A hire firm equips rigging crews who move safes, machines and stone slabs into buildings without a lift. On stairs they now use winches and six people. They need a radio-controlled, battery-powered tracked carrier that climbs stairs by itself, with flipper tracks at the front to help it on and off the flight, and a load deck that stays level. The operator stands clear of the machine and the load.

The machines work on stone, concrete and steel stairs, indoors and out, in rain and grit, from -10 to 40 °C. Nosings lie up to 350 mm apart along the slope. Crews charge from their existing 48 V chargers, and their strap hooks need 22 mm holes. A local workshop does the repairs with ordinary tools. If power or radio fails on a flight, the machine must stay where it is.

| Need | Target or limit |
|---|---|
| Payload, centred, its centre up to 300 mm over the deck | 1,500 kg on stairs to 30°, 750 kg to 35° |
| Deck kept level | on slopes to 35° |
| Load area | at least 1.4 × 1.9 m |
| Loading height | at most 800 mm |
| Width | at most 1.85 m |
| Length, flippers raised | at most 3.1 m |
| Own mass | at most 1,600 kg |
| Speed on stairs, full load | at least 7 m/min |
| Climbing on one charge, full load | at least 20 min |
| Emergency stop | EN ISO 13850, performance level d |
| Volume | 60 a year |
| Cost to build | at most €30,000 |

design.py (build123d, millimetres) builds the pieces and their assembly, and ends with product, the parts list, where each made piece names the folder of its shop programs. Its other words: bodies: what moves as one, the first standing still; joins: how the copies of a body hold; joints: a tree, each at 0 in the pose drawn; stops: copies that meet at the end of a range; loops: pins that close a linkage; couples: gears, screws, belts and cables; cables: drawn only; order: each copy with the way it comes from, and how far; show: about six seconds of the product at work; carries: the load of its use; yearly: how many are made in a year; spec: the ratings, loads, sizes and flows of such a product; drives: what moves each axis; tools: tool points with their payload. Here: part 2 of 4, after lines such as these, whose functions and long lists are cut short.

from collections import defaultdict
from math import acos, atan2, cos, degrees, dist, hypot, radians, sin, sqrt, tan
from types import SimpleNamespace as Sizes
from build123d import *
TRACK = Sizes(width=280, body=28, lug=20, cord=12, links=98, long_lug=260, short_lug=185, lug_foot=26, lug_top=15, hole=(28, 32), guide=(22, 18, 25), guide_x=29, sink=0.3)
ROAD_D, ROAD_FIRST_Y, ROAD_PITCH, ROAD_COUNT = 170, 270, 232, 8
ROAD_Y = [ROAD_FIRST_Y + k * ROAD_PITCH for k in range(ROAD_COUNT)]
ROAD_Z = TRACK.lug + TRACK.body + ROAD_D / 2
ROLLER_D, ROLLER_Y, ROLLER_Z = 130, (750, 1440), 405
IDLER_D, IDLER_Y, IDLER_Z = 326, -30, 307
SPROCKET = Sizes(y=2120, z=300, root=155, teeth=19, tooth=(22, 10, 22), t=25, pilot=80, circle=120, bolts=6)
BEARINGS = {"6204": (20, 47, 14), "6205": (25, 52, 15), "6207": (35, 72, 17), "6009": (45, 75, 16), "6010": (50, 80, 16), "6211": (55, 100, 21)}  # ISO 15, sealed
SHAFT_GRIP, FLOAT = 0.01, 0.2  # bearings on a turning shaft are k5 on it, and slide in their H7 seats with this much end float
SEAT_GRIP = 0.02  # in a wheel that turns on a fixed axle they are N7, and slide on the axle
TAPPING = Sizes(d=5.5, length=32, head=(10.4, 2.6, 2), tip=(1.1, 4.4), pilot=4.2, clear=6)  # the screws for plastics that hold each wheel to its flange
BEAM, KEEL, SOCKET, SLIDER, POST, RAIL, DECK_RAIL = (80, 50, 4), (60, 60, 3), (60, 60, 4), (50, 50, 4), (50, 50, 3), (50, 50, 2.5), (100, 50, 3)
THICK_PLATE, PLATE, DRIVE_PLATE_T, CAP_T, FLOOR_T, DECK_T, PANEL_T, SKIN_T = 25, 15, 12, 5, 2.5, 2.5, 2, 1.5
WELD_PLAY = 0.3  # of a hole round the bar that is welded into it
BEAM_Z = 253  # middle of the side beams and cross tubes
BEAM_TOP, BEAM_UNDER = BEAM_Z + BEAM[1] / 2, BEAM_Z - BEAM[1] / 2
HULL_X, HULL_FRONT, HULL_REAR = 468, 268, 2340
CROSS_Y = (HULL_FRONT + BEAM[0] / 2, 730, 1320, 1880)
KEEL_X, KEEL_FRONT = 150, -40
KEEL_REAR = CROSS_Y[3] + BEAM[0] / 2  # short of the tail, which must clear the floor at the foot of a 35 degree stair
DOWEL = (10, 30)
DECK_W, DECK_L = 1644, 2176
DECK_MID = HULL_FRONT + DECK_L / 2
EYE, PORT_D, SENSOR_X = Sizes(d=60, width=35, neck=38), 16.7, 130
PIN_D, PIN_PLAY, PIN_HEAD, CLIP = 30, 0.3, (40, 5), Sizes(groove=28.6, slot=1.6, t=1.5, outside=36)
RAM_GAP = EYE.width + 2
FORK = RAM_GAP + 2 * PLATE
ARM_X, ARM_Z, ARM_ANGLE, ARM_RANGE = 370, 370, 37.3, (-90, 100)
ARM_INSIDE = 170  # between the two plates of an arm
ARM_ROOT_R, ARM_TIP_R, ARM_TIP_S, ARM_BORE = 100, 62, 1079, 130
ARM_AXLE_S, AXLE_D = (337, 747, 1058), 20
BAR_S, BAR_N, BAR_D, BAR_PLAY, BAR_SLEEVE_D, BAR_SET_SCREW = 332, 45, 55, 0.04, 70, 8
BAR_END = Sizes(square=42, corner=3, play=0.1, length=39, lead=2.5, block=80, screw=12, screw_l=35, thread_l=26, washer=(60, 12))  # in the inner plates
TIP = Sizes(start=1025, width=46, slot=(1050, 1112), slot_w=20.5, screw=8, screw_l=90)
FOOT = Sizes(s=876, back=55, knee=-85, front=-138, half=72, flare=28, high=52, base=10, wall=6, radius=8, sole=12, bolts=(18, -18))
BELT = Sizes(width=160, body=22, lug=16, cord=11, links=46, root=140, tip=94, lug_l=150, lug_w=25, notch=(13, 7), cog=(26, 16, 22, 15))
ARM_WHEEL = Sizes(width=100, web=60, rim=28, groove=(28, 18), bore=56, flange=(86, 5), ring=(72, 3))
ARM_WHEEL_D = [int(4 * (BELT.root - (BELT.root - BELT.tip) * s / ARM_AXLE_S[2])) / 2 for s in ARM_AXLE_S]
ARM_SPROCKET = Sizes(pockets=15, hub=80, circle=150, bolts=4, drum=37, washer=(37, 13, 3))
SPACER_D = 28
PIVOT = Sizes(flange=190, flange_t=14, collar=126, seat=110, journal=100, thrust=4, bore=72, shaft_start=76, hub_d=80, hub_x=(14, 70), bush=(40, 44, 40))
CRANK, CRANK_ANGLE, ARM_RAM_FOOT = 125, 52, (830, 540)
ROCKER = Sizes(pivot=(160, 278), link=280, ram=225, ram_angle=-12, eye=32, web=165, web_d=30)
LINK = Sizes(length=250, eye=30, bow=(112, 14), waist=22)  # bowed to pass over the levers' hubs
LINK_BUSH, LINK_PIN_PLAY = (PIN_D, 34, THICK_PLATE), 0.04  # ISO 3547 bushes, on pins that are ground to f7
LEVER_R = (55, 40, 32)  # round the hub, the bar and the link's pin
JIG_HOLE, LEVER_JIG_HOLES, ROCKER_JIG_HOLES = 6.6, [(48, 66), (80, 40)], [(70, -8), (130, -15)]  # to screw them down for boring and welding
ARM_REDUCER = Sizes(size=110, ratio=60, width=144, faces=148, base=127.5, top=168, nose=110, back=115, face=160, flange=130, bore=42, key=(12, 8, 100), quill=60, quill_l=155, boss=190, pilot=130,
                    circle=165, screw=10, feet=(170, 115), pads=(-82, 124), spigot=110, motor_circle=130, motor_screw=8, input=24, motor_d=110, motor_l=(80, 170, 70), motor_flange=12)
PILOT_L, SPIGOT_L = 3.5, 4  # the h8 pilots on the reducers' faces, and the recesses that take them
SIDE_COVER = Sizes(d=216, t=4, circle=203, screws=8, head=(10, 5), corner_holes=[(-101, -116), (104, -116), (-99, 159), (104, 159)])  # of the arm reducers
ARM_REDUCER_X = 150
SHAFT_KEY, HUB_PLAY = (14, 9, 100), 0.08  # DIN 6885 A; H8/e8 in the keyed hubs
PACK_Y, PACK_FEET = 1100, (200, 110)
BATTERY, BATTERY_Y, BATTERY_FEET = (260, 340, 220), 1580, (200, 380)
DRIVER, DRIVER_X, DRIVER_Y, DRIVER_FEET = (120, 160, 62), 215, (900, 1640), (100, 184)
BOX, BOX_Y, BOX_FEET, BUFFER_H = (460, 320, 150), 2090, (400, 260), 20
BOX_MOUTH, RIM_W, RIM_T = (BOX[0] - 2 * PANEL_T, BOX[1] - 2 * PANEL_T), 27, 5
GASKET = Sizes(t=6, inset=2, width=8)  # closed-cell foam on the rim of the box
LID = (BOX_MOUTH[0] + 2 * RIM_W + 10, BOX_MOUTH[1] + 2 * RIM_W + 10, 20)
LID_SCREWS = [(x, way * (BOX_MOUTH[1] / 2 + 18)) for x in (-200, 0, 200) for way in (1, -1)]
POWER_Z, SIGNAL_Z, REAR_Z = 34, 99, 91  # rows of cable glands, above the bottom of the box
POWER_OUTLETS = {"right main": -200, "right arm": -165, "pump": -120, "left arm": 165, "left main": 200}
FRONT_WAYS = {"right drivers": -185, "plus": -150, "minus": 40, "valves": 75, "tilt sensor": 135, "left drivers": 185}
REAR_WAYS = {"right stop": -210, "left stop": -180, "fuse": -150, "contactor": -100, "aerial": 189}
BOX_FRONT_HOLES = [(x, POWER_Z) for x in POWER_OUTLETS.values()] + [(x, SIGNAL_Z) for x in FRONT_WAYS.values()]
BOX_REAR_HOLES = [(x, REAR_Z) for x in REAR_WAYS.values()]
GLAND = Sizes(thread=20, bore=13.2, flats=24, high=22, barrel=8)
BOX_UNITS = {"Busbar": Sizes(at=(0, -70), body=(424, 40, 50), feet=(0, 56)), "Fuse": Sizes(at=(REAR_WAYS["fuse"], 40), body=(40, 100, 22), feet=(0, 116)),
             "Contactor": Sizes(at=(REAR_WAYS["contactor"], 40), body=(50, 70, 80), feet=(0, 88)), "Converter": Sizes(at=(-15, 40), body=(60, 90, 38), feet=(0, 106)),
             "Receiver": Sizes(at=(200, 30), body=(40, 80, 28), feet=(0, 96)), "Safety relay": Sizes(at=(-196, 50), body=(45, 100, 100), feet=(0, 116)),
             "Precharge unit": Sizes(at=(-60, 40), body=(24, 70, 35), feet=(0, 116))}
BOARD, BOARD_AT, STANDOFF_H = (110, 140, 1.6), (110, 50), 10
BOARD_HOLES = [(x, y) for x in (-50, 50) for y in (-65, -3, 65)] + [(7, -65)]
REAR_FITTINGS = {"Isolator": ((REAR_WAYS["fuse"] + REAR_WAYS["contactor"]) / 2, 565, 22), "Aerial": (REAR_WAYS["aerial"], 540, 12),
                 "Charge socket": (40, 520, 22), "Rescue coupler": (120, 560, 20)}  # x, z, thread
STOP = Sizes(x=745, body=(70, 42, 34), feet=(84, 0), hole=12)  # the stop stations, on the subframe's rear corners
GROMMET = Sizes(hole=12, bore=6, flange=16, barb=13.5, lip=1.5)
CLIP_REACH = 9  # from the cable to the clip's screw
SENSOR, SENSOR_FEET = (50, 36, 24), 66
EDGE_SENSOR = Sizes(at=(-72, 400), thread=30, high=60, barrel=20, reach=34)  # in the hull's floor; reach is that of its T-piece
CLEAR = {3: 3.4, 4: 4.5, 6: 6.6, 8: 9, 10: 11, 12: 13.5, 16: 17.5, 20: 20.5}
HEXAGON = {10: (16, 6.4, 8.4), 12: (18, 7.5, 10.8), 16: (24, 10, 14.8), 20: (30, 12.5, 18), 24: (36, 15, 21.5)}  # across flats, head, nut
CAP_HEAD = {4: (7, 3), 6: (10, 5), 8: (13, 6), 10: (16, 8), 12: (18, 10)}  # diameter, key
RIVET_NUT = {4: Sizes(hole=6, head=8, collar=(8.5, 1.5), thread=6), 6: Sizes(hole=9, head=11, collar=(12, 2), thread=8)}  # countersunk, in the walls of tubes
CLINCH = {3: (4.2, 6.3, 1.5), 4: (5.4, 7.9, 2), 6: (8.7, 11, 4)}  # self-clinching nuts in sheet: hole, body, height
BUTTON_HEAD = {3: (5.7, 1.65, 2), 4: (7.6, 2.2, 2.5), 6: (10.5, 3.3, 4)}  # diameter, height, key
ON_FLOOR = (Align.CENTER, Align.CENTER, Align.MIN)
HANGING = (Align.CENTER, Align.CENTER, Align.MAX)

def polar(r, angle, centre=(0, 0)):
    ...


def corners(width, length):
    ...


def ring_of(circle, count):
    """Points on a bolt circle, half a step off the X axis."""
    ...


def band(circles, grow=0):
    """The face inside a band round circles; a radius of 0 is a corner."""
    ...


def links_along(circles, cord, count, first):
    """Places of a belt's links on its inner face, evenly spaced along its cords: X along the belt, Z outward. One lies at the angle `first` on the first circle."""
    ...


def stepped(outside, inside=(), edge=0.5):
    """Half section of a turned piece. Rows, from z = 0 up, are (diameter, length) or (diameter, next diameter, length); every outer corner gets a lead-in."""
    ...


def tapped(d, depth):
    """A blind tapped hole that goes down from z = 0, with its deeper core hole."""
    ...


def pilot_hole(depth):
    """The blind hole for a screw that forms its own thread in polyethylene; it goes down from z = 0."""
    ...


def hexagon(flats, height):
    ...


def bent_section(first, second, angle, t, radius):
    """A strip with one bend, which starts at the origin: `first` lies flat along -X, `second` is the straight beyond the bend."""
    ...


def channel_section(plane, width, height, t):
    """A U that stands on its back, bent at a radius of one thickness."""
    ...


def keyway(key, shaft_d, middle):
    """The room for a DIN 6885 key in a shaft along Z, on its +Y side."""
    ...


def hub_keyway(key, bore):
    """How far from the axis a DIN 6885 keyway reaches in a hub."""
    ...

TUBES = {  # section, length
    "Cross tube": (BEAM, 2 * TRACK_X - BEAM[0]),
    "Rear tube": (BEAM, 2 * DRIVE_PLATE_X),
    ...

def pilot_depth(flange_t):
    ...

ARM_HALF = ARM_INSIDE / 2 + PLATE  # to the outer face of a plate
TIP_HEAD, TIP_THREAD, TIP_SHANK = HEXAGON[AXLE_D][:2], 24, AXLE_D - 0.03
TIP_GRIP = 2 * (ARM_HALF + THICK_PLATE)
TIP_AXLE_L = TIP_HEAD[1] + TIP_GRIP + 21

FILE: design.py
TIP_DRAW_Z = [TIP_HEAD[1] + z for z in (THICK_PLATE / 2, TIP_GRIP - THICK_PLATE / 2)]


def make_tip_axle():
    """An M20 bolt, tightened to 80 N m so as not to crush the edges of the slots. The draw screws take the belt's pull."""
    with BuildPart() as axle:
        add(hexagon(*TIP_HEAD))
        revolve(stepped([(TIP_SHANK, TIP_AXLE_L - TIP_THREAD), (AXLE_D, TIP_THREAD)], edge=1.5), Axis.Z)
        with Locations(*[Plane((0, 0, z), z_dir=(0, 1, 0)) for z in TIP_DRAW_Z]):
            Hole(TIP.screw / 2)
    return axle.part


FOOT_FLARE = degrees(atan2(FOOT.flare, FOOT.knee - FOOT.front))
FOOT_BEND = (FOOT.radius * tan(radians(FOOT_FLARE / 2)), FOOT.wall * tan(radians(FOOT_FLARE)))  # what the bend and the square end take off the cheek's straights
CHEEK = (FOOT.back - FOOT.knee - FOOT_BEND[0], hypot(FOOT.flare, FOOT.knee - FOOT.front) - sum(FOOT_BEND))


def make_foot_base():
    """X along the arm, Y toward its upper run."""
    half = [(FOOT.half + FOOT.flare, FOOT.front), (FOOT.half, FOOT.knee), (FOOT.half, FOOT.back)]
    with BuildPart() as base:
        with BuildSketch():
            Polygon(*half, *[(-u, v) for u, v in half[::-1]], align=None)
            with Locations(*[(0, n) for n in FOOT.bolts]):
                Circle(CLEAR[16] / 2, mode=Mode.SUBTRACT)
        extrude(amount=FOOT.base)
    return base.part


def make_foot_cheek():
    with BuildPart() as cheek:
        extrude(bent_section(*CHEEK, FOOT_FLARE, FOOT.wall, FOOT.radius), amount=(FOOT.high - FOOT.base) / 2, both=True)
    return cheek.part


def make_foot_back():
    with BuildPart() as back:
        Box(2 * (FOOT.half - FOOT.wall), FOOT.high - FOOT.base, FOOT.wall, align=ON_FLOOR)
    return back.part


def make_foot_sole():
    with BuildPart() as sole:
        with BuildSketch():
            RectangleRounded(2 * (FOOT.half + FOOT.flare), FOOT.high, 2)
        extrude(amount=FOOT.sole)
    return sole.part


def arm_wheel(d):
    """The groove guides the cogs of the belt."""
    dish, (groove, deep) = (ARM_WHEEL.width - ARM_WHEEL.web) / 2, ARM_WHEEL.groove
    tread = (d, (ARM_WHEEL.width - groove) / 2)
    side = (d - 2 * ARM_WHEEL.rim, dish)
    with BuildPart() as wheel:
        revolve(stepped([tread, (d - 2 * deep, groove), tread], [side, (ARM_WHEEL.bore, ARM_WHEEL.web), side], 1), Axis.Z)
        with Locations(*[(*spot, dish + ARM_WHEEL.web) for spot in ring_of(*ARM_WHEEL.ring)]):
            add(pilot_hole(pilot_depth(ARM_WHEEL.flange[1])), mode=Mode.SUBTRACT)
    return wheel.part


def make_wheel_sleeve():
    """The polyethylene is pressed on its knurl and screwed to its flange."""
    _, outer, wide = BEARINGS["6204"]
    seat = (outer - SEAT_GRIP, wide)
    with BuildPart() as core:
        revolve(stepped([(ARM_WHEEL.bore + 0.1, ARM_WHEEL.web), ARM_WHEEL.flange], [seat, (outer - 6, ARM_WHEEL.web - 2 * wide), seat, (outer + 2, ARM_WHEEL.flange[1])]), Axis.Z)
        with Locations(*ring_of(*ARM_WHEEL.ring)):
            Hole(TAPPING.clear / 2)
    return core.part


def make_large_arm_wheel():
    return arm_wheel(ARM_WHEEL_D[0])


def make_middle_arm_wheel():
    return arm_wheel(ARM_WHEEL_D[1])


def make_tip_wheel():
    return arm_wheel(ARM_WHEEL_D[2])


def sleeve(outside, inside, length, edge=0.5):
    with BuildPart() as part:
        revolve(stepped([(outside, length)], [(inside, length)], edge), Axis.Z)
    return part.part


def make_outer_spacer():
    return sleeve(SPACER_D, CLEAR[AXLE_D], (ARM_INSIDE - ARM_WHEEL.web) / 2)


def make_inner_spacer():
    return sleeve(SPACER_D, CLEAR[AXLE_D], ARM_WHEEL.web - 2 * BEARINGS["6204"][2])


# Along the pivot, as distances from the middle of the machine
REDUCER_FACE, QUILL_FACE = ARM_REDUCER_X + ARM_REDUCER.faces / 2, ARM_REDUCER_X + ARM_REDUCER.quill_l / 2
INNER_PLATE, OUTER_PLATE = ARM_X - ARM_HALF, ARM_X + ARM_INSIDE / 2  # their inboard faces
ARM_HUB = (ARM_X - 80, ARM_X + 80)  # between the two bearings
ARM_SEAT = 48
BELT_KEYS = ((ARM_REDUCER.key, ARM_REDUCER.bore, ARM_REDUCER_X), (SHAFT_KEY, ARM_SEAT, ARM_X))


def make_belt_shaft():
    """Through the reducer and the pivot sleeve to the outer plate."""
    inner, outer = BEARINGS["6010"], BEARINGS["6009"]
    rows = [(ARM_REDUCER.bore - 0.03, QUILL_FACE - PIVOT.shaft_start), (inner[0] + 8, ARM_HUB[0] - inner[2] - QUILL_FACE),
            (inner[0] + SHAFT_GRIP, inner[2] - 1), (ARM_SEAT - HUB_PLAY, ARM_HUB[1] - ARM_HUB[0] + 1), (outer[0] + SHAFT_GRIP, outer[2])]
    with BuildPart() as shaft:
        revolve(stepped(rows, edge=1), Axis.Z)
        for key, seat, middle in BELT_KEYS:
            add(keyway(key, seat, middle - PIVOT.shaft_start), mode=Mode.SUBTRACT)
    return shaft.part


def make_pivot_sleeve():
    """Bolted to the reducer over its pilot: the arm swings on its outside, the shaft's bearing sits inside."""
    _, seat, wide = BEARINGS["6010"]
    shoulder, length = INNER_PLATE - PIVOT.thrust - 0.3, ARM_HUB[0] - REDUCER_FACE
    outside = [(PIVOT.flange, PIVOT.flange_t), (PIVOT.collar, shoulder - REDUCER_FACE - PIVOT.flange_t), (PIVOT.journal - 0.2, ARM_HUB[0] - shoulder)]
    inside = [(ARM_REDUCER.pilot, SPIGOT_L), (PIVOT.bore, length - SPIGOT_L - wide - FLOAT), (seat, wide + FLOAT)]
    with BuildPart() as part:
        revolve(stepped(outside, inside, 1), Axis.Z)
        with Locations(*ring_of(ARM_REDUCER.circle, 8)):
            Hole(CLEAR[ARM_REDUCER.screw] / 2)
    return part.part


def make_pivot_boss():
    """Welded into the inner plate and then bored, it holds the bush."""
    return sleeve(ARM_BORE, PIVOT.seat, PLATE, 1.5)


def make_pivot_bush():
    """Pressed in, its bore closes by up to 0.1, which leaves 0.1 of play."""
    with BuildPart() as bush:
        revolve(stepped([(PIVOT.collar, PIVOT.thrust), (PIVOT.seat + 0.1, PLATE)], [(PIVOT.journal, PIVOT.thrust + PLATE)], 0.8), Axis.Z)
    return bush.part


CAP_FLANGE = (ARM_BORE + 10, 6)
CAP_SEAT_L = ARM_HUB[1] + BEARINGS["6009"][2] + FLOAT - OUTER_PLATE + CAP_FLANGE[1]


def make_bearing_cap():
    """Welded into the outer plate from inside and then bored, it rests the plate on the end of the shaft."""
    seat = BEARINGS["6009"][1]
    with BuildPart() as cap:
        revolve(stepped([CAP_FLANGE, (ARM_BORE, PLATE + 4)], [(seat, CAP_SEAT_L), (seat - 10, CAP_FLANGE[1] + PLATE + 4 - CAP_SEAT_L)], 1), Axis.Z)
    return cap.part


def make_belt_hub():
    length = ARM_HUB[1] - ARM_HUB[0] - 0.5
    with BuildPart() as hub:
        revolve(stepped([(62, 4), (68, (length - 68) / 2), (ARM_SPROCKET.hub - WELD_PLAY, 60), (68, (length - 68) / 2), (62, 4)], [(ARM_SEAT, length)]), Axis.Z)
        Box(SHAFT_KEY[0], hub_keyway(SHAFT_KEY, ARM_SEAT), length, align=(Align.CENTER, Align.MIN, Align.MIN), mode=Mode.SUBTRACT)
    return hub.part


def make_belt_sprocket():
    """Its pockets take the cogs of the belt."""
    foot, tip, _, high = BELT.cog
    with BuildPart() as sprocket:
        with BuildSketch():
            Circle(BELT.root)
            with PolarLocations(BELT.root, ARM_SPROCKET.pockets):
                Polygon((2, -foot / 2 - 4), (2, foot / 2 + 4), (-high - 2, tip / 2 + 2), (-high - 2, -tip / 2 - 2), align=None, mode=Mode.SUBTRACT)
            Circle(ARM_SPROCKET.hub / 2, mode=Mode.SUBTRACT)
            with PolarLocations(0.6 * BELT.root, ARM_SPROCKET.bolts):
                Circle(21, mode=Mode.SUBTRACT)
            with Locations(*ring_of(ARM_SPROCKET.circle, ARM_SPROCKET.bolts)):
                Circle(CLEAR[12] / 2, mode=Mode.SUBTRACT)
        extrude(amount=THICK_PLATE)
    return sprocket.part


DRUM_WEB = 20


def make_belt_drum():
    """Carries the belt beside the sprocket."""
    inside = [(ARM_SPROCKET.hub + 20, DRUM_WEB), (2 * (BELT.root - ARM_WHEEL.rim), ARM_SPROCKET.drum - DRUM_WEB)]
    with BuildPart() as drum:
        revolve(stepped([(2 * BELT.root, ARM_SPROCKET.drum)], inside, 1), Axis.Z)
        with Locations(*ring_of(ARM_SPROCKET.circle, ARM_SPROCKET.bolts)):
            Hole(CLEAR[12] / 2)
    return drum.part


def make_lever():
    """X along the arm."""
    crank = polar(CRANK, CRANK_ANGLE)
    with BuildPart() as lever:
        with BuildSketch():
            add(band([(0, 0, LEVER_R[0]), (BAR_S, BAR_N, LEVER_R[1])]))
            add(band([(0, 0, LEVER_R[0]), (*crank, LEVER_R[2])]))
            Circle((PIVOT.hub_d + WELD_PLAY) / 2, mode=Mode.SUBTRACT)
            with Locations((BAR_S, BAR_N)):
                Circle(BAR_D / 2, mode=Mode.SUBTRACT)
            with Locations(crank):
                Circle(PIN_D / 2, mode=Mode.SUBTRACT)
            with Locations(*LEVER_JIG_HOLES):
                Circle(JIG_HOLE / 2, mode=Mode.SUBTRACT)
        extrude(amount=PLATE)
    return lever.part


ROCKER_PINS = [(0, 0), polar(ROCKER.ram, ROCKER.ram_angle), (ROCKER.link, 0)]  # on the pedestal, for the ram, for the link


def make_rocker():
    """One of the two cheeks that lie either side of the pedestal, the ram's eye and the link."""
    with BuildPart() as rocker:
        with BuildSketch():
            add(band([(*spot, ROCKER.eye) for spot in ROCKER_PINS]))
            with Locations(*ROCKER_PINS):
                Circle(PIN_D / 2, mode=Mode.SUBTRACT)
            with Locations(*ROCKER_JIG_HOLES):
                Circle(JIG_HOLE / 2, mode=Mode.SUBTRACT)
        extrude(amount=PLATE)
    return rocker.part


def make_rocker_web():
    """Welded between the two cheeks."""
    with BuildPart() as web:
        Cylinder(ROCKER.web_d / 2, RAM_GAP, align=ON_FLOOR)
    return web.part


LINK_EYES = [(0, 0), (LINK.length, 0)]


def make_link():
    """Pushes the crank with up to 82 kN."""
    with BuildPart() as link:
        with BuildSketch():
            for eye in LINK_EYES:
                add(band([(*eye, LINK.eye), (*LINK.bow, LINK.waist)]))
            with Locations(*LINK_EYES):
                Circle(LINK_BUSH[1] / 2, mode=Mode.SUBTRACT)
        extrude(amount=EYE.width)
    return link.part


def make_lever_hub():
    return sleeve(PIVOT.hub_d, PIVOT.bush[1], PIVOT.hub_x[1] - PIVOT.hub_x[0], 1)


PIVOT_PIN_D = PIVOT.bush[0] - 0.06


def make_pivot_pin():
    with BuildPart() as part:
        revolve(stepped([(PIVOT_PIN_D, 2 * PIVOT.hub_x[1])], edge=1.5), Axis.Z)
    return part.part


def make_bar_sleeve():
    """Welded between the levers and bored with them; its set screw keeps the bar in the middle."""
    with BuildPart() as part:
        add(sleeve(BAR_SLEEVE_D, BAR_D, RAM_GAP))
        with Locations(Plane((0, -BAR_SLEEVE_D / 2, RAM_GAP / 2), z_dir=(0, -1, 0))):
            Hole(BAR_SET_SCREW / 2, BAR_SLEEVE_D / 2)
    return part.part


BAR_L, BAR_FLATS = 2 * (INNER_PLATE + BAR_END.length), BAR_END.square - BAR_END.play


def make_cross_bar():
    """Quenched and tempered, and nowhere welded. It ties the arms together in torsion, so that one alone may bear."""
    with BuildPart() as bar:
        Cylinder((BAR_D - BAR_PLAY) / 2, BAR_L, align=ON_FLOOR)
        with BuildSketch(Plane.XY, Plane.XY.offset(BAR_L - BAR_END.length)):
            Circle(BAR_D)
            Rectangle(BAR_FLATS, BAR_FLATS, mode=Mode.SUBTRACT)
        extrude(amount=BAR_END.length, mode=Mode.SUBTRACT)
        rims = bar.edges().group_by(Axis.Z)
        chamfer(rims[0] + rims[-1], BAR_END.lead)
        with Locations(Plane((0, 0, BAR_L)), Plane((0, 0, 0), z_dir=(0, 0, -1))):
            add(tapped(BAR_END.screw, BAR_END.thread_l), mode=Mode.SUBTRACT)
    return bar.part


def make_bar_washer():
    """Draws the inner plate against the cross bar's shoulder."""
    with BuildPart() as washer:
        Cylinder(BAR_END.washer[0] / 2, BAR_END.washer[1], align=ON_FLOOR)
        Hole(CLEAR[BAR_END.screw] / 2)
    return washer.part


# ---------------------------------------------------------------- control box

BOX_UNIT_NUTS = [(unit.at[0] + x, unit.at[1] + y) for unit in BOX_UNITS.values() for x, y in corners(*unit.feet)]
BOX_STANDOFFS = [(BOARD_AT[0] + x, BOARD_AT[1] + y) for x, y in BOARD_HOLES]


def make_control_box():
    """Bottom, front and back. Ends and rim are welded on tight, and the screws in its bottom are set with thread sealant."""
    width, length, height = BOX
    with BuildPart() as box:
        extrude(channel_section(Plane.YZ, length, height, PANEL_T), amount=width / 2 - PANEL_T, both=True)
        for points, d in ((BOX_UNIT_NUTS, CLINCH[4][0]), (BOX_STANDOFFS, CLINCH[3][0]), (corners(*BOX_FEET), CLEAR[6])):
            with Locations(*points):
                Cylinder(d / 2, PANEL_T, align=ON_FLOOR, mode=Mode.SUBTRACT)
        for way, holes in ((-1, BOX_FRONT_HOLES), (1, BOX_REAR_HOLES)):
            with Locations(*[Plane((x, way * length / 2, z), z_dir=(0, way, 0)) for x, z in holes]):
                Hole((GLAND.thread + 0.3) / 2, PANEL_T)
    return box.part


def make_box_end():
    with BuildPart() as end:
        with BuildSketch() as outline:
            Rectangle(BOX[1], BOX[2], align=(Align.CENTER, Align.MIN))
            fillet(outline.vertices().group_by(Axis.Y)[0], 2 * PANEL_T)
        extrude(amount=PANEL_T)
    return end.part


def make_box_rim():
    """Thick enough to stay flat under the gasket when it is welded."""
    with BuildPart() as rim:
        with BuildSketch():
            RectangleRounded(BOX_MOUTH[0] + 2 * RIM_W, BOX_MOUTH[1] + 2 * RIM_W, 8)
            Rectangle(*BOX_MOUTH, mode=Mode.SUBTRACT)
            with Locations(*LID_SCREWS):
                Circle(CLINCH[6][0] / 2, mode=Mode.SUBTRACT)
        extrude(amount=RIM_T)
    return rim.part


def make_box_lid():
    """Drawn lying on its top. Its screws and its open corners lie outside the gasket."""
    width, length, skirt = LID
    with BuildPart() as lid:
        extrude(channel_section(Plane.XZ, width, skirt, PANEL_T), amount=length / 2 - 2 * PANEL_T, both=True)
        extrude(channel_section(Plane.YZ, length, skirt, PANEL_T), amount=width / 2 - 2 * PANEL_T, both=True)
        with Locations(*corners(width - 4 * PANEL_T, length - 4 * PANEL_T)):  # corner reliefs
            Box(4 * PANEL_T + 1, 4 * PANEL_T + 1, 3 * PANEL_T, align=ON_FLOOR, mode=Mode.SUBTRACT)
        with Locations(*LID_SCREWS):
            Cylinder(CLEAR[6] / 2, PANEL_T, align=ON_FLOOR, mode=Mode.SUBTRACT)
    return lid.part


def make_lid_gasket():
    """Drawn at its free thickness."""
    width, length = (size + 2 * GASKET.inset for size in BOX_MOUTH)
    with BuildPart() as gasket:
        with BuildSketch():
            RectangleRounded(width + 2 * GASKET.width, length + 2 * GASKET.width, 2 + GASKET.width)
            RectangleRounded(width, length, 2, mode=Mode.SUBTRACT)
        extrude(amount=GASKET.t)
    return gasket.part


def make_control_board():
    with BuildPart() as board:
        with BuildSketch():
            Rectangle(*BOARD[:2])
            with Locations(*BOARD_HOLES):
                Circle(1.6, mode=Mode.SUBTRACT)
        extrude(amount=BOARD[2])
    return board.part


# ---------------------------------------------------------------- bought: belts

TRACK_WHEELS = [(SPROCKET.y, SPROCKET.z, SPROCKET.root), (ROLLER_Y[1], ROLLER_Z, ROLLER_D / 2), (IDLER_Y, IDLER_Z, IDLER_D / 2), (ROAD_Y[0], ROAD_Z, ROAD_D / 2), (ROAD_Y[-1], ROAD_Z, ROAD_D / 2)]
BELT_WHEELS = [(0, 0, BELT.root), (ARM_AXLE_S[2], 0, BELT.tip)]


def tapered_block(foot, top, low, high):
    """A lug of a belt: the rectangle `foot` at z = low, `top` at z = high."""
    with BuildPart(mode=Mode.PRIVATE) as block:
        for size, z in ((foot, low), (top, high)):
            with BuildSketch(Plane.XY.offset(z)):
                Rectangle(*size)
        loft(ruled=True)
    return block.part


def make_track():
    """Rubber track 280 x 55 x 98 as it lies on its wheels: X to the rear, Y up."""
    holes, cores = links_along(TRACK_WHEELS, TRACK.cord, TRACK.links, 0)
    along, across, high = TRACK.guide
    guide = tapered_block((along, across), (along - 12, across - 6), 2, -high)
    with BuildPart() as track:
        with BuildSketch():
            add(band(TRACK_WHEELS, TRACK.body))
            add(band(TRACK_WHEELS, -TRACK.sink), mode=Mode.SUBTRACT)
        extrude(amount=TRACK.width / 2, both=True)
        chamfer(track.edges().filter_by(lambda e: abs(abs(e.center().Z) - TRACK.width / 2) < 0.01), 4)
        with Locations(*holes):
            Box(*TRACK.hole, 3 * TRACK.body, mode=Mode.SUBTRACT)
        for places, length in ((cores[::2], TRACK.long_lug), (cores[1::2], TRACK.short_lug)):
            with Locations(*places):
                add(tapered_block((TRACK.lug_foot, length + 11), (TRACK.lug_top, length), TRACK.body - 2, TRACK.body + TRACK.lug))
        with Locations(*[core * Pos(0, side * TRACK.guide_x) for core in cores for side in (1, -1)]):
            add(guide)
    return track.part


def make_arm_belt():
    """Rubber track 160 x 63.5 x 46 with notched cleats, and drive cogs inside: X along the arm."""
    cogs, _ = links_along(BELT_WHEELS, BELT.cord, BELT.links, 180)
    foot, tip, across, high = BELT.cog
    with BuildPart(mode=Mode.PRIVATE) as cleat:
        add(tapered_block((BELT.lug_w + 6, BELT.lug_l + 4), (BELT.lug_w - 4, BELT.lug_l), BELT.body - 2, BELT.body + BELT.lug))
        with Locations((0, 0, BELT.body + BELT.lug)):
            with GridLocations(BELT.lug_w, 2.5 * BELT.notch[0], 2, 3):
                Box(2 * BELT.notch[1] + 2, BELT.notch[0], BELT.lug - 3, align=HANGING, mode=Mode.SUBTRACT)
    with BuildPart() as belt:
        with BuildSketch():
            add(band(BELT_WHEELS, BELT.body))
            add(band(BELT_WHEELS), mode=Mode.SUBTRACT)
        extrude(amount=BELT.width / 2, both=True)
        with Locations(*cogs):
            add(cleat.part)
            add(tapered_block((foot, across), (tip, across - 2), 2, -high))
    return belt.part


# ---------------------------------------------------------------- bought: reducers and motors

WORM_R, WHEEL_ROOM, INPUT_L, INPUT_KEY = 21, 50, 50, (8, 3)
CARRIER = (70, 14, 30)  # the planet carrier on a motor's shaft: diameter, thickness, place


def worm_axis(kind, x):
    return Plane((x, kind.size, 0), x_dir=(0, 0, -1), z_dir=(1, 0, 0))


def square_shell(kind):
    """The ribbed case of a reducer that stands on its feet, with its two screwed side covers."""
    waist, pad, rail = kind.width - 20, 62, 14
    with BuildPart(mode=Mode.PRIVATE) as shell:
        with BuildSketch():
            with Locations((4 - kind.nose, 4 - kind.base)):
                RectangleRounded(kind.nose + kind.back - 4, kind.base + kind.top - 8, 10, align=(Align.MIN, Align.MIN))
        extrude(amount=waist / 2, both=True)
        with Locations((-kind.nose + 2, -kind.base + pad + 8, 0)):  # cooling ribs
            with GridLocations(0, 11, 1, 9, align=(Align.MIN, Align.MIN)):
                Box(6, 4, waist - 8)
        with BuildSketch():  # the rails and pads that it is mounted by
            for y, align in ((-kind.base, Align.MIN), (kind.top, Align.MAX)):
                with Locations((-kind.nose + 2 * (y > 0), y)):
                    Rectangle(kind.nose + kind.back - 2 * (y > 0), rail + 10 * (y < 0), align=(Align.MIN, align))
                    Rectangle(rail + 4, pad, align=(Align.MIN, align))
        extrude(amount=kind.width / 2, both=True)
        Cylinder(SIDE_COVER.d / 2, waist + 2 * SIDE_COVER.t)
        with Locations(*ring_of(SIDE_COVER.circle, SIDE_COVER.screws)):
            Cylinder(SIDE_COVER.head[0] / 2, waist + 2 * (SIDE_COVER.t + SIDE_COVER.head[1]))
        with Locations(*[Plane((*spot, way * kind.width / 2), z_dir=(0, 0, way)) for spot in SIDE_COVER.corner_holes for way in (1, -1)]):
            Hole(4, 5)
        with Locations(*[Plane((x, -kind.base, z), z_dir=(0, -1, 0)) for x, z in corners(*kind.feet)]):
            Hole(6, 24)  # M12
        with Locations(*[Plane((-kind.nose, y, way * kind.feet[1] / 2), z_dir=(-1, 0, 0)) for y in kind.pads for way in (1, -1)]):
            Hole(5, 16)
    return shell.part


def round_shell(kind):
    """The finned case of a reducer that hangs on its flange: it lies 73 inside the track round the sprocket, so that the tail never stands on it."""
    with BuildPart(mode=Mode.PRIVATE) as shell:
        Cylinder(kind.shell / 2 - 5, kind.width - 20)
        with Locations(*[(0, 0, 20 * k) for k in range(-3, 4)]):
            Cylinder(kind.shell / 2, 6)
    return shell.part


def reducer_case(kind):
    """Z along the output, X toward the motor, Y up; the worm lies on top."""
    with BuildPart() as case:
        add(square_shell(kind) if kind.feet else round_shell(kind))
        Cylinder(kind.boss / 2, kind.faces)
        Cylinder(kind.pilot / 2 - 0.02, kind.faces + 2 * PILOT_L)
        with Locations(worm_axis(kind, 2 - kind.nose)):
            Cylinder(55, kind.nose + kind.back, align=ON_FLOOR)
            Cylinder(45, kind.nose + kind.face - 4, align=ON_FLOOR)
        with BuildSketch(worm_axis(kind, kind.face)):
            RectangleRounded(kind.flange, kind.flange, 12)
        extrude(amount=-20)
        with Locations(worm_axis(kind, kind.face)):
            Hole(kind.spigot / 2, SPIGOT_L)
            Hole(WORM_R + 0.05, kind.face + kind.nose - 20)
            with Locations(*ring_of(kind.motor_circle, 4)):
                Hole(kind.motor_screw / 2, 20)
        Cylinder(kind.size - WORM_R + 7, WHEEL_ROOM, mode=Mode.SUBTRACT)  # room for the wheel
        Hole(kind.quill / 2 + 0.05)
        for way in (1, -1):
            with Locations(Plane((0, 0, way * (kind.faces / 2 + PILOT_L)), z_dir=(0, 0, way), x_dir=(1, 0, 0))):
                Hole(kind.quill / 2 + 14, 3)  # the lip seal's face
                with Locations(*ring_of(kind.circle, 8)):
                    Hole(kind.screw / 2, 24 + PILOT_L)
        if kind.feet:  # two dowel holes, drilled and reamed through the base plate at assembly
            with Locations(*[Plane((0, -kind.base, z), z_dir=(0, -1, 0)) for z, _ in corners(kind.feet[1], 0)]):
                Hole(DOWEL[0] / 2, 18)
    return case.part


def reducer_cover(kind):
    """The bare plate over the worm's end bearing."""
    with BuildPart() as cover:
        with BuildSketch(worm_axis(kind, -kind.nose)):
            Circle(55)
            if kind.feet:
                with Locations((0, kind.top - kind.size)):
                    Rectangle(kind.width, 62, align=(Align.CENTER, Align.MAX))
                with Locations(*[(way * kind.feet[1] / 2, kind.pads[1] - kind.size) for way in (1, -1)]):
                    Circle(5, mode=Mode.SUBTRACT)
        extrude(amount=2)
        with Locations(worm_axis(kind, -kind.nose)):
            Cylinder(40, 1, align=ON_FLOOR, mode=Mode.SUBTRACT)
    return cover.part


def reducer_wheel(kind):
    with BuildPart() as wheel:
        Cylinder(kind.quill / 2, kind.quill_l)
        Cylinder(kind.quill / 2 + 10, WHEEL_ROOM - 0.1)
        Cylinder(kind.size - WORM_R + 5, 36)
        Torus(kind.size, WORM_R + 0.3, mode=Mode.SUBTRACT)
        Hole(kind.bore / 2)
        Box(kind.key[0], hub_keyway(kind.key, kind.bore), kind.quill_l, align=(Align.CENTER, Align.MIN, Align.CENTER), mode=Mode.SUBTRACT)
    return wheel.part


def reducer_worm(kind):
    """Z along the worm, z = 0 at the motor's face."""
    with BuildPart() as worm:
        with Locations((0, 0, -SPIGOT_L - 1)):
            Cylinder(WORM_R, kind.face + kind.nose - 26, align=HANGING)
        with BuildSketch(Plane.XZ):
            with Locations((WORM_R, -kind.face)):
                with GridLocations(0, 9, 1, 10):
                    Polygon((1, -3.5), (1, 3.5), (-6, 1), (-6, -1), align=None)
        revolve(axis=Axis.Z, mode=Mode.SUBTRACT)
        Hole(kind.input / 2, INPUT_L + 2)
        Box(INPUT_KEY[0], kind.input / 2 + INPUT_KEY[1] + 0.3, INPUT_L + 2, align=(Align.CENTER, Align.MIN, Align.MAX), mode=Mode.SUBTRACT)
    return worm.part


def motor_tail(kind):
    return kind.motor_flange + sum(kind.motor_l)


SOCKET_L, MOTOR_SOCKETS = 16, {"power": (0, -24, 24), "Hall": (22, 20, 16), "brake": (-22, 20, 16)}  # x, y, diameter


def motor_case(kind):
    """Planetary head, finned stator and the cover over brake and Hall board, with three sockets; z = 0 is the mounting face."""
    head, stator, tail = kind.motor_l
    d = kind.motor_d
    fins = [(d, stator / 17), (d - 8, stator / 17)] * 8 + [(d, stator / 17)]
    with BuildPart() as case:
        revolve(stepped([(d, kind.motor_flange + head), (d - 6, 2), *fins, (d - 6, tail - 2)], edge=0.25), Axis.Z)
        with BuildSketch():
            RectangleRounded(kind.flange, kind.flange, 12)
            with Locations(*ring_of(kind.motor_circle, 4)):
                Circle(CLEAR[kind.motor_screw] / 2, mode=Mode.SUBTRACT)
        extrude(amount=kind.motor_flange)
        Cylinder(kind.spigot / 2 - 0.02, SPIGOT_L - 0.5, align=HANGING)
        for x, y, socket in MOTOR_SOCKETS.values():
            with Locations((x, y, motor_tail(kind))):
                Cylinder(socket / 2, SOCKET_L, align=ON_FLOOR)
        with Locations((0, 0, head)):
            Hole(kind.input / 2 + 0.05, head + SPIGOT_L)
        with Locations((0, 0, CARRIER[2])):
            Cylinder(CARRIER[0] / 2 + 1, CARRIER[1] + 0.1, mode=Mode.SUBTRACT)
    return case.part


def motor_shaft(kind):
    with BuildPart() as shaft:
        with Locations((0, 0, -INPUT_L)):
            Cylinder(kind.input / 2 - 0.01, INPUT_L + kind.motor_l[0] - 0.2, align=ON_FLOOR)
            Box(INPUT_KEY[0], kind.input / 2 + INPUT_KEY[1], INPUT_L - 10, align=(Align.CENTER, Align.MIN, Align.MIN))
        with Locations((0, 0, CARRIER[2])):
            Cylinder(CARRIER[0] / 2, CARRIER[1])
    return shaft.part

# ---------------------------------------------------------------- bought: hydraulics

def ram_eye(way, neck, width):
    with BuildPart(mode=Mode.PRIVATE) as eye:
        with BuildSketch(Plane.XZ):
            Circle(EYE.d / 2)
            with Locations((way * (neck + 1) / 2, 0)):
                Rectangle(neck + 1, 0.8 * EYE.d)
            Circle(PIN_D / 2, mode=Mode.SUBTRACT)
        extrude(amount=width / 2, both=True)
    return eye.part


def ram_socket(size):
    return (SENSOR_X, size.sensor * (size.tube / 2 + SOCKET_L), 0)


def ram_barrel(size, sensing):
    """The rear pin lies along Y at the origin, the rod points to +X, the ports to +Z. A built-in stroke sensor has an M12 socket on the side."""
    with BuildPart() as barrel:
        with Locations(Plane.YZ.offset(size.tail)):
            Cylinder(size.tube / 2, size.front - size.tail, align=ON_FLOOR)
        chamfer(barrel.edges().filter_by(GeomType.CIRCLE), 2)
        add(ram_eye(1, size.tail, FORK if size.clevis else EYE.width))
        if size.clevis:
            Box(2 * size.tail, size.clevis, EYE.d, mode=Mode.SUBTRACT)
        with Locations(*[(x, 0, size.port_z) for x in size.ports]):
            Cylinder(PORT_D / 2 + 4, 14, align=HANGING)
            Hole(PORT_D / 2, 12)
        if sensing:
            with Locations(Plane(ram_socket(size), z_dir=(0, -size.sensor, 0))):
                Cylinder(7, SOCKET_L + 2, align=ON_FLOOR)
        with Locations(Plane.YZ.offset(size.tail + size.base)):
            Cylinder(size.bore / 2, size.piston + size.stroke, align=ON_FLOOR, mode=Mode.SUBTRACT)
            Cylinder(size.rod / 2 + 0.05, size.front, align=ON_FLOOR, mode=Mode.SUBTRACT)
    return barrel.part


def ram_rod(size):
    """Origin at its pin; the piston lies toward -X."""
    length = size.closed - size.tail - size.base
    with BuildPart() as rod:
        with Locations(Plane.YZ.offset(-length)):
            Cylinder(size.bore / 2 - 0.05, size.piston, align=ON_FLOOR)
            Cylinder(size.rod / 2, length - EYE.neck, align=ON_FLOOR)
        add(ram_eye(-1, EYE.neck, EYE.width))
    return rod.part


ELBOW_MOUTH = (36, 0, 13)


def make_elbow():
    """G 3/8 swivel elbow with a hose-burst valve."""
    with BuildPart() as elbow:
        Box(22, 22, 25, align=ON_FLOOR)
        Cylinder(PORT_D / 2, 11, align=HANGING)
        with BuildSketch(Plane.YZ.offset(ELBOW_MOUTH[0])):
            with Locations((0, ELBOW_MOUTH[2])):
                RegularPolygon(10.5, 6)
        extrude(amount=-ELBOW_MOUTH[0])
    return elbow.part


PACK_AXIS, PACK_BLOCK = 100, (120, 80, 265)
PACK_PORTS = {(side, k): (side * 75, y, 200) for side in (1, -1) for k, y in enumerate((-20, 20))}  # the deck rams' hoses
PACK_ARM_PORTS, PACK_RESCUE = [(x, -20, PACK_BLOCK[2] + 18) for x in (-30, 30)], (0, 22, PACK_BLOCK[2] + 18)
PACK_SUPPLY, PACK_VALVES = (-88, 206, PACK_AXIS), (0, 56, 200)


def make_power_pack():
    """Tank, valve block and pump motor in a row along Y, on one foot."""
    with BuildPart() as pack:
        with BuildSketch():
            RectangleRounded(PACK_FEET[0] + 30, PACK_FEET[1] + 30, 8)
            with Locations(*corners(*PACK_FEET)):
                Circle(CLEAR[6] / 2, mode=Mode.SUBTRACT)
        extrude(amount=4)
        Box(*PACK_BLOCK, align=ON_FLOOR)
        for way, d, length in ((-1, 170, 160), (1, 130, 220)):
            with Locations(Plane((0, way * PACK_BLOCK[1] / 2, PACK_AXIS), z_dir=(0, way, 0))):
                Cylinder(d / 2, length, align=ON_FLOOR)
            with Locations(*[Plane((x, way * PACK_BLOCK[1] / 2, 242), z_dir=(0, way, 0)) for x in (-30, 30)]):  # valve coils
                Cylinder(20, 55, align=ON_FLOOR)
        with Locations((0, -160, PACK_AXIS + 80)):  # filler and breather
            Cylinder(22, 28, align=ON_FLOOR)
        with Locations((PACK_SUPPLY[0] + 6, PACK_SUPPLY[1] - 50, PACK_AXIS)):  # the pump's relay
            Box(48, 68, 50)
        for (side, _), point in PACK_PORTS.items():
            with Locations(Plane(point, z_dir=(side, 0, 0))):
                Cylinder(10, 18, align=HANGING)
        with Locations(*PACK_ARM_PORTS, PACK_RESCUE, *[Plane(point, z_dir=(0, 1, 0)) for point in (PACK_SUPPLY, PACK_VALVES)]):
            Cylinder(10, 20, align=HANGING)
    return pack.part


# ---------------------------------------------------------------- bought: electrics

FLANGE_T, STUD_H = 4, 14


def footed_case(size, feet, screw, sockets=(), studs=(), plugs=()):
    """A closed case on a flange. sockets: (x, end, z, diameter) on its -Y or +Y end; studs and plugs: (x, y) on its top."""
    with BuildPart() as case:
        Box(*size, align=ON_FLOOR)
        fillet(case.edges().filter_by(Axis.Z), 4)
        with BuildSketch():
            RectangleRounded(max(feet[0] + 3 * screw, 20), max(feet[1] + 3 * screw, 20), 3)
            with Locations(*corners(*feet)):
                Circle(CLEAR[screw] / 2, mode=Mode.SUBTRACT)
        extrude(amount=FLANGE_T)
        for x, end, z, d in sockets:
            with Locations(Plane((x, end * size[1] / 2, z), z_dir=(0, end, 0))):
                Cylinder(d / 2, SOCKET_L, align=ON_FLOOR)
        for x, y in studs:
            with Locations((x, y, size[2])):
                Cylinder(8, 4, align=ON_FLOOR)
                Cylinder(4, STUD_H, align=ON_FLOOR)
        for x, y in plugs:
            with Locations((x, y, size[2])):
                Cylinder(5, SOCKET_L, align=ON_FLOOR)
    return case.part


BATTERY_SOCKETS = {"plus": (-95, 1, 150, 26), "minus": (10, 1, 150, 26), "charge": (-40, 1, 200, 22)}  # touch-proof and keyed
DRIVER_SOCKET_X, DRIVER_SOCKET_Z = 30, 32
BUSBAR_STUDS, FUSE_STUD, CONTACTOR_STUD = {"plus": (REAR_WAYS["contactor"], 0), "minus": (FRONT_WAYS["minus"], 0)}, 35, 18
CONVERTER_STUDS, COIL_SOCKET_Z, RECEIVER_SOCKET_X, SENSOR_SOCKET_Z = {"plus": (-15, -25), "minus": (15, -25)}, 55, -11, 14
UNIT_SOCKET = (16, 14)  # x and z of the small units' sockets
RELAY_PLUGS, RELAY_FEEDBACK_Z, RECEIVER_PLUG, PRECHARGE_SOCKET_X = {"board": (10, 30), "receiver": (10, -25)}, 30, (10, -5), 6
RELAY_STOP_X = {side: REAR_WAYS[f"{side} stop"] - BOX_UNITS["Safety relay"].at[0] for side in ("left", "right")}
RELAY_STOP_Z = REAR_Z - PANEL_T


def make_battery():
    return footed_case(BATTERY, BATTERY_FEET, 6, BATTERY_SOCKETS.values())


def make_driver():
    """Power in the middle of each end; beside it the bus in and out at the rear, Hall sensors and brake at the front."""
    sockets = [(k * DRIVER_SOCKET_X, end, DRIVER_SOCKET_Z, 16 if k else 24) for k in (-1, 0, 1) for end in (-1, 1)]
    with BuildPart() as driver:
        add(footed_case(DRIVER, DRIVER_FEET, 6, sockets))
        with Locations((0, 0, DRIVER[2])):  # fins
            with GridLocations(12, 0, 9, 1):
                Box(7, DRIVER[1], 12, align=HANGING, mode=Mode.SUBTRACT)
    return driver.part


def box_unit(name, sockets=(), studs=(), plugs=()):
    return footed_case(BOX_UNITS[name].body, BOX_UNITS[name].feet, 4, sockets, studs, plugs)


def make_busbar():
    return box_unit("Busbar", [(x, -1, POWER_Z - PANEL_T, 22) for x in POWER_OUTLETS.values()], BUSBAR_STUDS.values())


def make_fuse():
    return box_unit("Fuse", studs=[(0, -FUSE_STUD), (0, FUSE_STUD)])


def make_contactor():
    """Its two sockets are those of the coil and of the auxiliary contact."""
    return box_unit("Contactor", [(way * UNIT_SOCKET[0], 1, COIL_SOCKET_Z, 10) for way in (1, -1)], [(0, -CONTACTOR_STUD), (0, CONTACTOR_STUD)])


def make_precharge_unit():
    return box_unit("Precharge unit", [(way * PRECHARGE_SOCKET_X, 1, UNIT_SOCKET[1], 10) for way in (1, -1)], [(0, -CONTACTOR_STUD), (0, CONTACTOR_STUD)])


def make_safety_relay():
    return box_unit("Safety relay", [(x, 1, RELAY_STOP_Z, 10) for x in RELAY_STOP_X.values()] + [(RELAY_STOP_X["right"], 1, RELAY_FEEDBACK_Z, 10)], plugs=RELAY_PLUGS.values())


def make_converter():
    return box_unit("Converter", [(UNIT_SOCKET[0], 1, UNIT_SOCKET[1], 10)], CONVERTER_STUDS.values())


def make_receiver():
    return box_unit("Receiver", [(RECEIVER_SOCKET_X, end, UNIT_SOCKET[1], 8) for end in (-1, 1)], plugs=[RECEIVER_PLUG])


def make_tilt_sensor():
    return footed_case(SENSOR, (SENSOR_FEET, 0), 4, [(0, -1, SENSOR_SOCKET_Z, 12)])


def make_edge_sensor():
    """Looks down through the hull's floor, whose top is z = 0; the T-piece on its plug passes the bus on."""
    with BuildPart() as sensor:
        revolve(stepped([(40, 6), (EDGE_SENSOR.thread, EDGE_SENSOR.high - 6)]), Axis.Z)
        Cylinder(EDGE_SENSOR.thread / 2, EDGE_SENSOR.barrel, align=HANGING)
        with Locations((0, 0, EDGE_SENSOR.high)):
            Cylinder(7, 2 * EDGE_SENSOR.reach, rotation=(90, 0, 0))
    return sensor.part


BARREL_L, PANEL_NUT_H = 14, 5
BAYONET = Sizes(stem=10, deep=12, pin=3, across=15)
FITTING_DEPTH = {"Isolator": 50, "Aerial": 20, "Charge socket": 30, "Rescue coupler": 40}  # behind the panel's face
PANEL_NUTS = {30: (1.5, 36), 22: (1.5, 27), 20: (1.5, 24), 12: (1, 14)}  # pitch, across flats


def panel_fitting(name, head, tail=None):
    """A fitting for one round hole: z = 0 is the panel's face, `head` stands outside it, the threaded barrel goes through."""
    with BuildPart() as fitting:
        revolve(stepped(head, edge=1), Axis.Z)
        Cylinder(REAR_FITTINGS[name][2] / 2, BARREL_L, align=HANGING)
        if tail:
            Cylinder(tail / 2, FITTING_DEPTH[name], align=HANGING)
    return fitting.part


def make_isolator():
    """It goes in from behind the panel."""
    deep, apart = FITTING_DEPTH["Isolator"], REAR_WAYS["contactor"] - REAR_WAYS["fuse"]
    with BuildPart() as isolator:
        with Locations((0, 0, -PANEL_T)):
            Cylinder(34, deep - PANEL_T - STUD_H, align=HANGING)
            Cylinder(REAR_FITTINGS["Isolator"][2] / 2, BARREL_L, align=ON_FLOOR)
        with Locations(*[(x, 0, -deep) for x, _ in corners(apart, 0)]):
            Cylinder(5, STUD_H, align=ON_FLOOR)
        with Locations((0, 0, BARREL_L - PANEL_T)):  # the bayonet for the key
            Cylinder(BAYONET.stem / 2 + 0.2, BAYONET.deep + 0.4, align=HANGING, mode=Mode.SUBTRACT)
            Box(BAYONET.pin + 0.4, BAYONET.across + 0.4, BAYONET.deep, align=HANGING, mode=Mode.SUBTRACT)
            with Locations((0, 0, BAYONET.pin - BAYONET.deep)):
                Cylinder(BAYONET.across / 2 + 0.5, BAYONET.pin + 0.2, mode=Mode.SUBTRACT)
    return isolator.part


def make_isolator_key():
    with BuildPart() as key:
        Cylinder(9, 14, align=ON_FLOOR)
        Cylinder(BAYONET.stem / 2, BAYONET.deep, align=HANGING)
        with Locations((0, 0, BAYONET.pin - BAYONET.deep)):
            Cylinder(BAYONET.pin / 2, BAYONET.across, rotation=(0, 90, 0))
        with BuildSketch(Plane.XY.offset(10)):
            SlotOverall(60, 12)
        extrude(amount=22)
    return key.part


def make_stop_button():
    with BuildPart() as button:
        revolve(stepped([(29.5, 11), (18, 9), (40, 11), (40, 26, 8)], edge=1), Axis.Z)
        Cylinder(11, BARREL_L, align=HANGING)
    return button.part


def make_stop_contacts():
    """The sealed housing with both contacts; its lead leaves through a spigot in its back."""
    with BuildPart() as station:
        add(footed_case(STOP.body, STOP.feet, 4))
        Cylinder(STOP.hole / 2 - 0.5, 4, align=HANGING)
        with Locations((0, 0, STOP.body[2])):
            Hole(11, BARREL_L)
    return station.part


def make_grommet():
    """z = 0 is the wall's outer face."""
    outside = [(GROMMET.hole - 1, GROMMET.barb, GROMMET.lip), (GROMMET.hole, RAIL[2]), (GROMMET.flange, GROMMET.lip)]
    with BuildPart() as grommet:
        with Locations((0, 0, -RAIL[2] - GROMMET.lip)):
            add(Solid.revolve(stepped(outside, [(GROMMET.bore, RAIL[2] + 2 * GROMMET.lip)]).face(), 360, Axis.Z))
    return grommet.part


def make_aerial():
    return panel_fitting("Aerial", [(20, 10), (13, 9, 80)], 8)


def make_charge_socket():
    return panel_fitting("Charge socket", [(34, 5), (28, 14)], 18)


def make_rescue_coupler():
    return panel_fitting("Rescue coupler", [(28, 8), (24, 30)], 16)


def panel_nut(d):
    with BuildPart() as part:
        with BuildSketch():
            RegularPolygon(PANEL_NUTS[d][1] / 2, 6, major_radius=False)
            Circle(d / 2, mode=Mode.SUBTRACT)
        extrude(amount=PANEL_NUT_H)
    return part.part


def cable_clip(d):
    """A P-clip round a cable along Y; its screw is on the +X side."""
    with BuildPart() as clip:
        with BuildSketch(Plane.XZ):
            with Locations((0, d / 2 + 1.5)):
                Circle(d / 2 + 1.5)
            Rectangle(d / 2 + CLIP_REACH + 6, 2, align=(Align.MIN, Align.MIN))
            with Locations((0, d / 2 + 1.5)):
                Circle(d / 2, mode=Mode.SUBTRACT)
        extrude(amount=6.5, both=True)
        with Locations((d / 2 + CLIP_REACH, 0)):
            Hole(CLEAR[6] / 2)
    return clip.part


def make_cable_gland():
    """z = 0 is the wall's outer face."""
    with BuildPart() as gland:
        add(hexagon(GLAND.flats, 5))
        revolve(stepped([(GLAND.thread, 8), (GLAND.flats, GLAND.high - 13), (GLAND.flats, GLAND.bore + 4, 5)]), Axis.Z)
        Cylinder(GLAND.thread / 2, GLAND.barrel, align=HANGING)
        Hole(GLAND.bore / 2)
    return gland.part


def make_buffer():
    with BuildPart() as buffer:
        Cylinder(10, BUFFER_H, align=ON_FLOOR)
        Cylinder(3, 18, align=HANGING)
        with Locations((0, 0, BUFFER_H)):
            Hole(3, 8)
    return buffer.part


def make_standoff():
    with BuildPart() as standoff:
        with BuildSketch():
            RegularPolygon(2.75, 6, major_radius=False)
        extrude(amount=STANDOFF_H)
        Cylinder(1.5, 6, align=HANGING)
        with Locations((0, 0, STANDOFF_H)):
            Hole(1.5, 7)
    return standoff.part


# ---------------------------------------------------------------- bought: bearings and fasteners

SMALL_BEARINGS = ("6204", "6205")


def bearing_ring(name, ring):
    d, outer, wide = BEARINGS[name]
    play = 0.1 * (ring == "outer")
    land, balls = round(d + 0.32 * (outer - d), 1) + 6 * play, round(d + 0.75 * (outer - d), 1) + play
    side, slope = wide / 4 - play / 2, wide / 8
    race = [(land, side), (balls - 2 * slope, balls, slope), (balls, wide - 2 * (side + slope)), (balls, balls - 2 * slope, slope), (land, side)]
    race = [(land, wide)] if name in SMALL_BEARINGS else race
    with BuildPart() as part:
        revolve(stepped(race, [(d, wide)]) if ring == "inner" else stepped([(outer, wide)], race), Axis.Z)
    return part.part


def wrapped_bush(size):
    """Sold 0.07 over its seat (ISO 3547)."""
    return sleeve(size[1] + 0.07, size[0], size[2], 0.4)


def open_ring(outside, inside, t):
    with BuildPart() as ring:
        with BuildSketch():
            Circle(outside / 2)
            Circle(inside / 2, mode=Mode.SUBTRACT)
            Rectangle(outside / 8, outside, align=(Align.CENTER, Align.MAX), mode=Mode.SUBTRACT)
        extrude(amount=t)
    return ring.part


def parallel_key(size):
    with BuildPart() as key:
        with BuildSketch():
            SlotOverall(size[2], size[0])
        extrude(amount=size[1])
    return key.part


def screw(standard, d, length):
    """ISO4017 or ISO4014 hexagon bolt, ISO4762 cap screw or ISO7380 button screw; the shank points to -Z."""
    with BuildPart() as part:
        if standard == "ISO4762":
            (head, key), high = CAP_HEAD[d], d
            revolve(stepped([(head, 0.9 * d), (head, head - 0.2 * d, 0.1 * d)], edge=0), Axis.Z)
        elif standard == "ISO7380":
            head, high, key = BUTTON_HEAD[d]
            revolve(stepped([(head, 0.2 * high), (head, 0.8 * head, 0.45 * high), (0.8 * head, 0.5 * head, 0.35 * high)], edge=0), Axis.Z)
        else:
            add(hexagon(*HEXAGON[d][:2]))
            key = 0
        if key:
            with BuildSketch(Plane.XY.offset(high)):
                RegularPolygon(key / 2, 6, major_radius=False)
            extrude(amount=-0.55 * high, mode=Mode.SUBTRACT)
        Cylinder(d / 2, length, align=HANGING)
        chamfer(part.edges().group_by(Axis.Z)[0], min(0.6, 0.12 * d))
    return part.part


def tapping_screw():
    """A pan-head screw for plastics; the shank points to -Z."""
    (head, rim, dome), (tip, cone) = TAPPING.head, TAPPING.tip
    rows = [(tip, TAPPING.d, cone), (TAPPING.d, TAPPING.length - cone), (head, rim), (head, 7, dome)]
    with BuildPart() as part:
        with Locations((0, 0, -TAPPING.length)):
            add(Solid.revolve(stepped(rows, edge=0).face(), 360, Axis.Z))
    return part.part


def dowel():
    """ISO2338."""
    d, length = DOWEL
    with BuildPart() as part:
        revolve(stepped([(d, length)], edge=1), Axis.Z)
    return part.part


def nut(d, standard="ISO4032"):
    """ISO4032 nut, ISO4035 thin nut or ISO7040 nylon-insert nut."""
    flats, _, high = HEXAGON[d]
    with BuildPart() as part:
        add(hexagon(flats, d / 2 if standard == "ISO4035" else high))
        if standard == "ISO7040":
            revolve(stepped([(0.94 * flats, high), (0.94 * flats, 1.2 * d, 0.3 * d)], edge=0), Axis.Z)
        Hole(d / 2)
    return part.part


def set_screw(d, length):
    """ISO4026; its top face is z = 0."""
    with BuildPart() as part:
        Cylinder(d / 2, length, align=HANGING)
        chamfer(part.edges().group_by(Axis.Z)[0], 0.6)
        with BuildSketch():
            RegularPolygon(d / 4, 6, major_radius=False)
        extrude(amount=-0.78 * d, mode=Mode.SUBTRACT)
    return part.part


def rivet_nut(d, wall):
    """As set: its head lies flush at z = 0, and its collar has folded out behind the wall."""
    size = RIVET_NUT[d]
    sink, (collar, fold) = (size.head - size.hole) / 2, size.collar
    with BuildPart() as part:
        Cylinder(size.hole / 2, wall + fold + size.thread, align=HANGING)
        Cone(size.hole / 2, size.head / 2, sink, align=HANGING)
        with Locations((0, 0, -wall)):
            Cylinder(collar / 2, fold, align=HANGING)
        Hole(d / 2)
        Hole(d / 2 + 0.5, wall + fold)
    return part.part


def clinch_nut(d):
    """Its body stands on the sheet at z = 0."""
    hole, body, high = CLINCH[d]
    with BuildPart() as part:
        Cylinder(body / 2, high, align=ON_FLOOR)
        Cylinder(hole / 2, 0.9, align=HANGING)
        Hole(d / 2)
    return part.part


# ---------------------------------------------------------------- where everything goes, in the order of assembly

UP, DOWN, FRONT, REAR = (0, 0, 1), (0, 0, -1), (0, -1, 0), (0, 1, 0)
SIDES, TAPPING_SCREW = {1: "left", -1: "right"}, f"Tapping screw {TAPPING.d}x{TAPPING.length}"
ALONG_ARM, ACROSS_ARM = (0, *polar(1, 180 - ARM_ANGLE)), (0, *polar(1, 90 - ARM_ANGLE))
places, bodies = defaultdict(list), {"frame": []}
order, joins, joints, couples, loops, drives = [], [], [], [], [], []


def out(way):
    return (way, 0, 0)


def at(origin, z=UP, x=None):
    return Location(Plane(origin, x_dir=x or ((0, 1, 0) if z[0] else (1, 0, 0)), z_dir=z))


def lateral(x, y, z, way=1):
    """A piece with its Z across the machine and its Y up."""
    return at((x, y, z), out(way), (0, way, 0))


def on_arm(s, n, x, way=-1):
    """A piece with its Z across the machine and its Y toward the arm's upper run."""
    return at(Vector(x, 0, ARM_Z) + Vector(ALONG_ARM) * s + Vector(ACROSS_ARM) * n, out(way), Vector(ALONG_ARM) * -way)


def point(place, local=(0, 0, 0)):
    return tuple(round(v, 3) for v in (place * Pos(local)).position)


def heading(place, local):
    return tuple(round(v, 4) for v in Vector(point(place, local)) - place.position)


def put(piece, place, body="frame"):
    places[piece].append(place)
    name = f"{piece}-{len(places[piece])}"
    bodies.setdefault(body, []).append(name)
    return name


def step(names, way=None, travel=100, then=None, steps=order):
    """The copies come from that way; `then` is the rest of their way out."""
    names = [names] if isinstance(names, str) else list(names)
    if then:
        steps.append({"put": names, "path": [[travel * v for v in way], *then]})
    else:
        steps.append({"put": names, "from": way, "travel": travel} if way else {"put": names})
    return names[0] if len(names) == 1 else names


def group(name, *steps):
    order.append({"group": name, "steps": list(steps)})
    return order[-1]["steps"]


def join(how, one, *others):
    joins.extend([one, other, how] for other in others)


def weld(piece, place, way, *to, body="frame", steps=order, travel=100):
    name = step(put(piece, place, body), way, travel, steps=steps)
    join("weld", name, *to)
    return name


def screws(piece, spots, body="frame", steps=order, sunk=0):
    """Screws of one size that go in side by side."""
    names = [put(piece, spot, body) for spot in spots]
    return step(names, heading(spots[0], UP), int(piece.rpartition("x")[2]) + sunk + 5, steps=steps)


def inserts(piece, spots, holder, body="frame", steps=order):
    """Rivet nuts or clinch nuts, set side by side in one piece."""
    names = [put(piece, spot, body) for spot in spots]
    step(names, heading(spots[0], UP), 20, steps=steps)
    join("crimp" if piece.startswith("Rivet") else "press", holder, *names)


def bearing(size, place, outer_body, inner_body):
    return [put(f"Bearing {size} outer", place, outer_body), put(f"Bearing {size} inner", place, inner_body)]


def hinge(name, on, where, axis=(1, 0, 0), **more):
    joints.append({"name": name, "type": "hinge", "on": on, "moves": name, "at": where, "axis": axis, **more})


def frame_of_tubes(z, front_piece, rear_piece, body, steps, way):
    """The mitred rectangle that deck and subframe share."""
    inset = RAIL[0] / 2
    front = step(put(front_piece, at((0, HULL_FRONT + inset, z)), body), way, steps=steps)
    sides = {side: weld("Side tube", at((side * (DECK_W / 2 - inset), DECK_MID, z), x=(0, side, 0)), UP, front, body=body, steps=steps) for side in SIDES}
    rear = weld(rear_piece, at((0, HULL_FRONT + DECK_L - inset, z), x=(-1, 0, 0)), UP, *sides.values(), body=body, steps=steps)
    return front, rear, sides


# Every screw and plain nut is set with medium thread-locking compound.
# The frame is welded in a jig (MAG, fillets of 3 to 6 mm) and coated as one.
keels = step([put("Keel", at((side * KEEL_X, KEEL_FRONT + TUBES["Keel"][1] / 2, BEAM_UNDER - KEEL[1] / 2), x=REAR)) for side in SIDES])
for side, keel in zip(SIDES, keels):
    weld("Keel cap", at((side * KEEL_X, KEEL_FRONT, BEAM_UNDER - KEEL[1] / 2), FRONT), FRONT, keel)
    weld("Keel cap", at((side * KEEL_X, KEEL_REAR, BEAM_UNDER - KEEL[1] / 2), REAR), REAR, keel)
cross = [weld("Cross tube", at((0, y, BEAM_Z)), UP, *keels) for y in CROSS_Y]
base_plate = weld("Base plate", at((0, 0, BEAM_UNDER)), UP, *keels, cross[0])

STATIONS = [(f"road wheel {k + 1}", y, ROAD_Z, "Road wheel") for k, y in enumerate(ROAD_Y)] + [(f"top roller {k + 1}", y, ROLLER_Z, "Top roller") for k, y in enumerate(ROLLER_Y)]
sockets, standing, drive_plates = {}, {}, {}
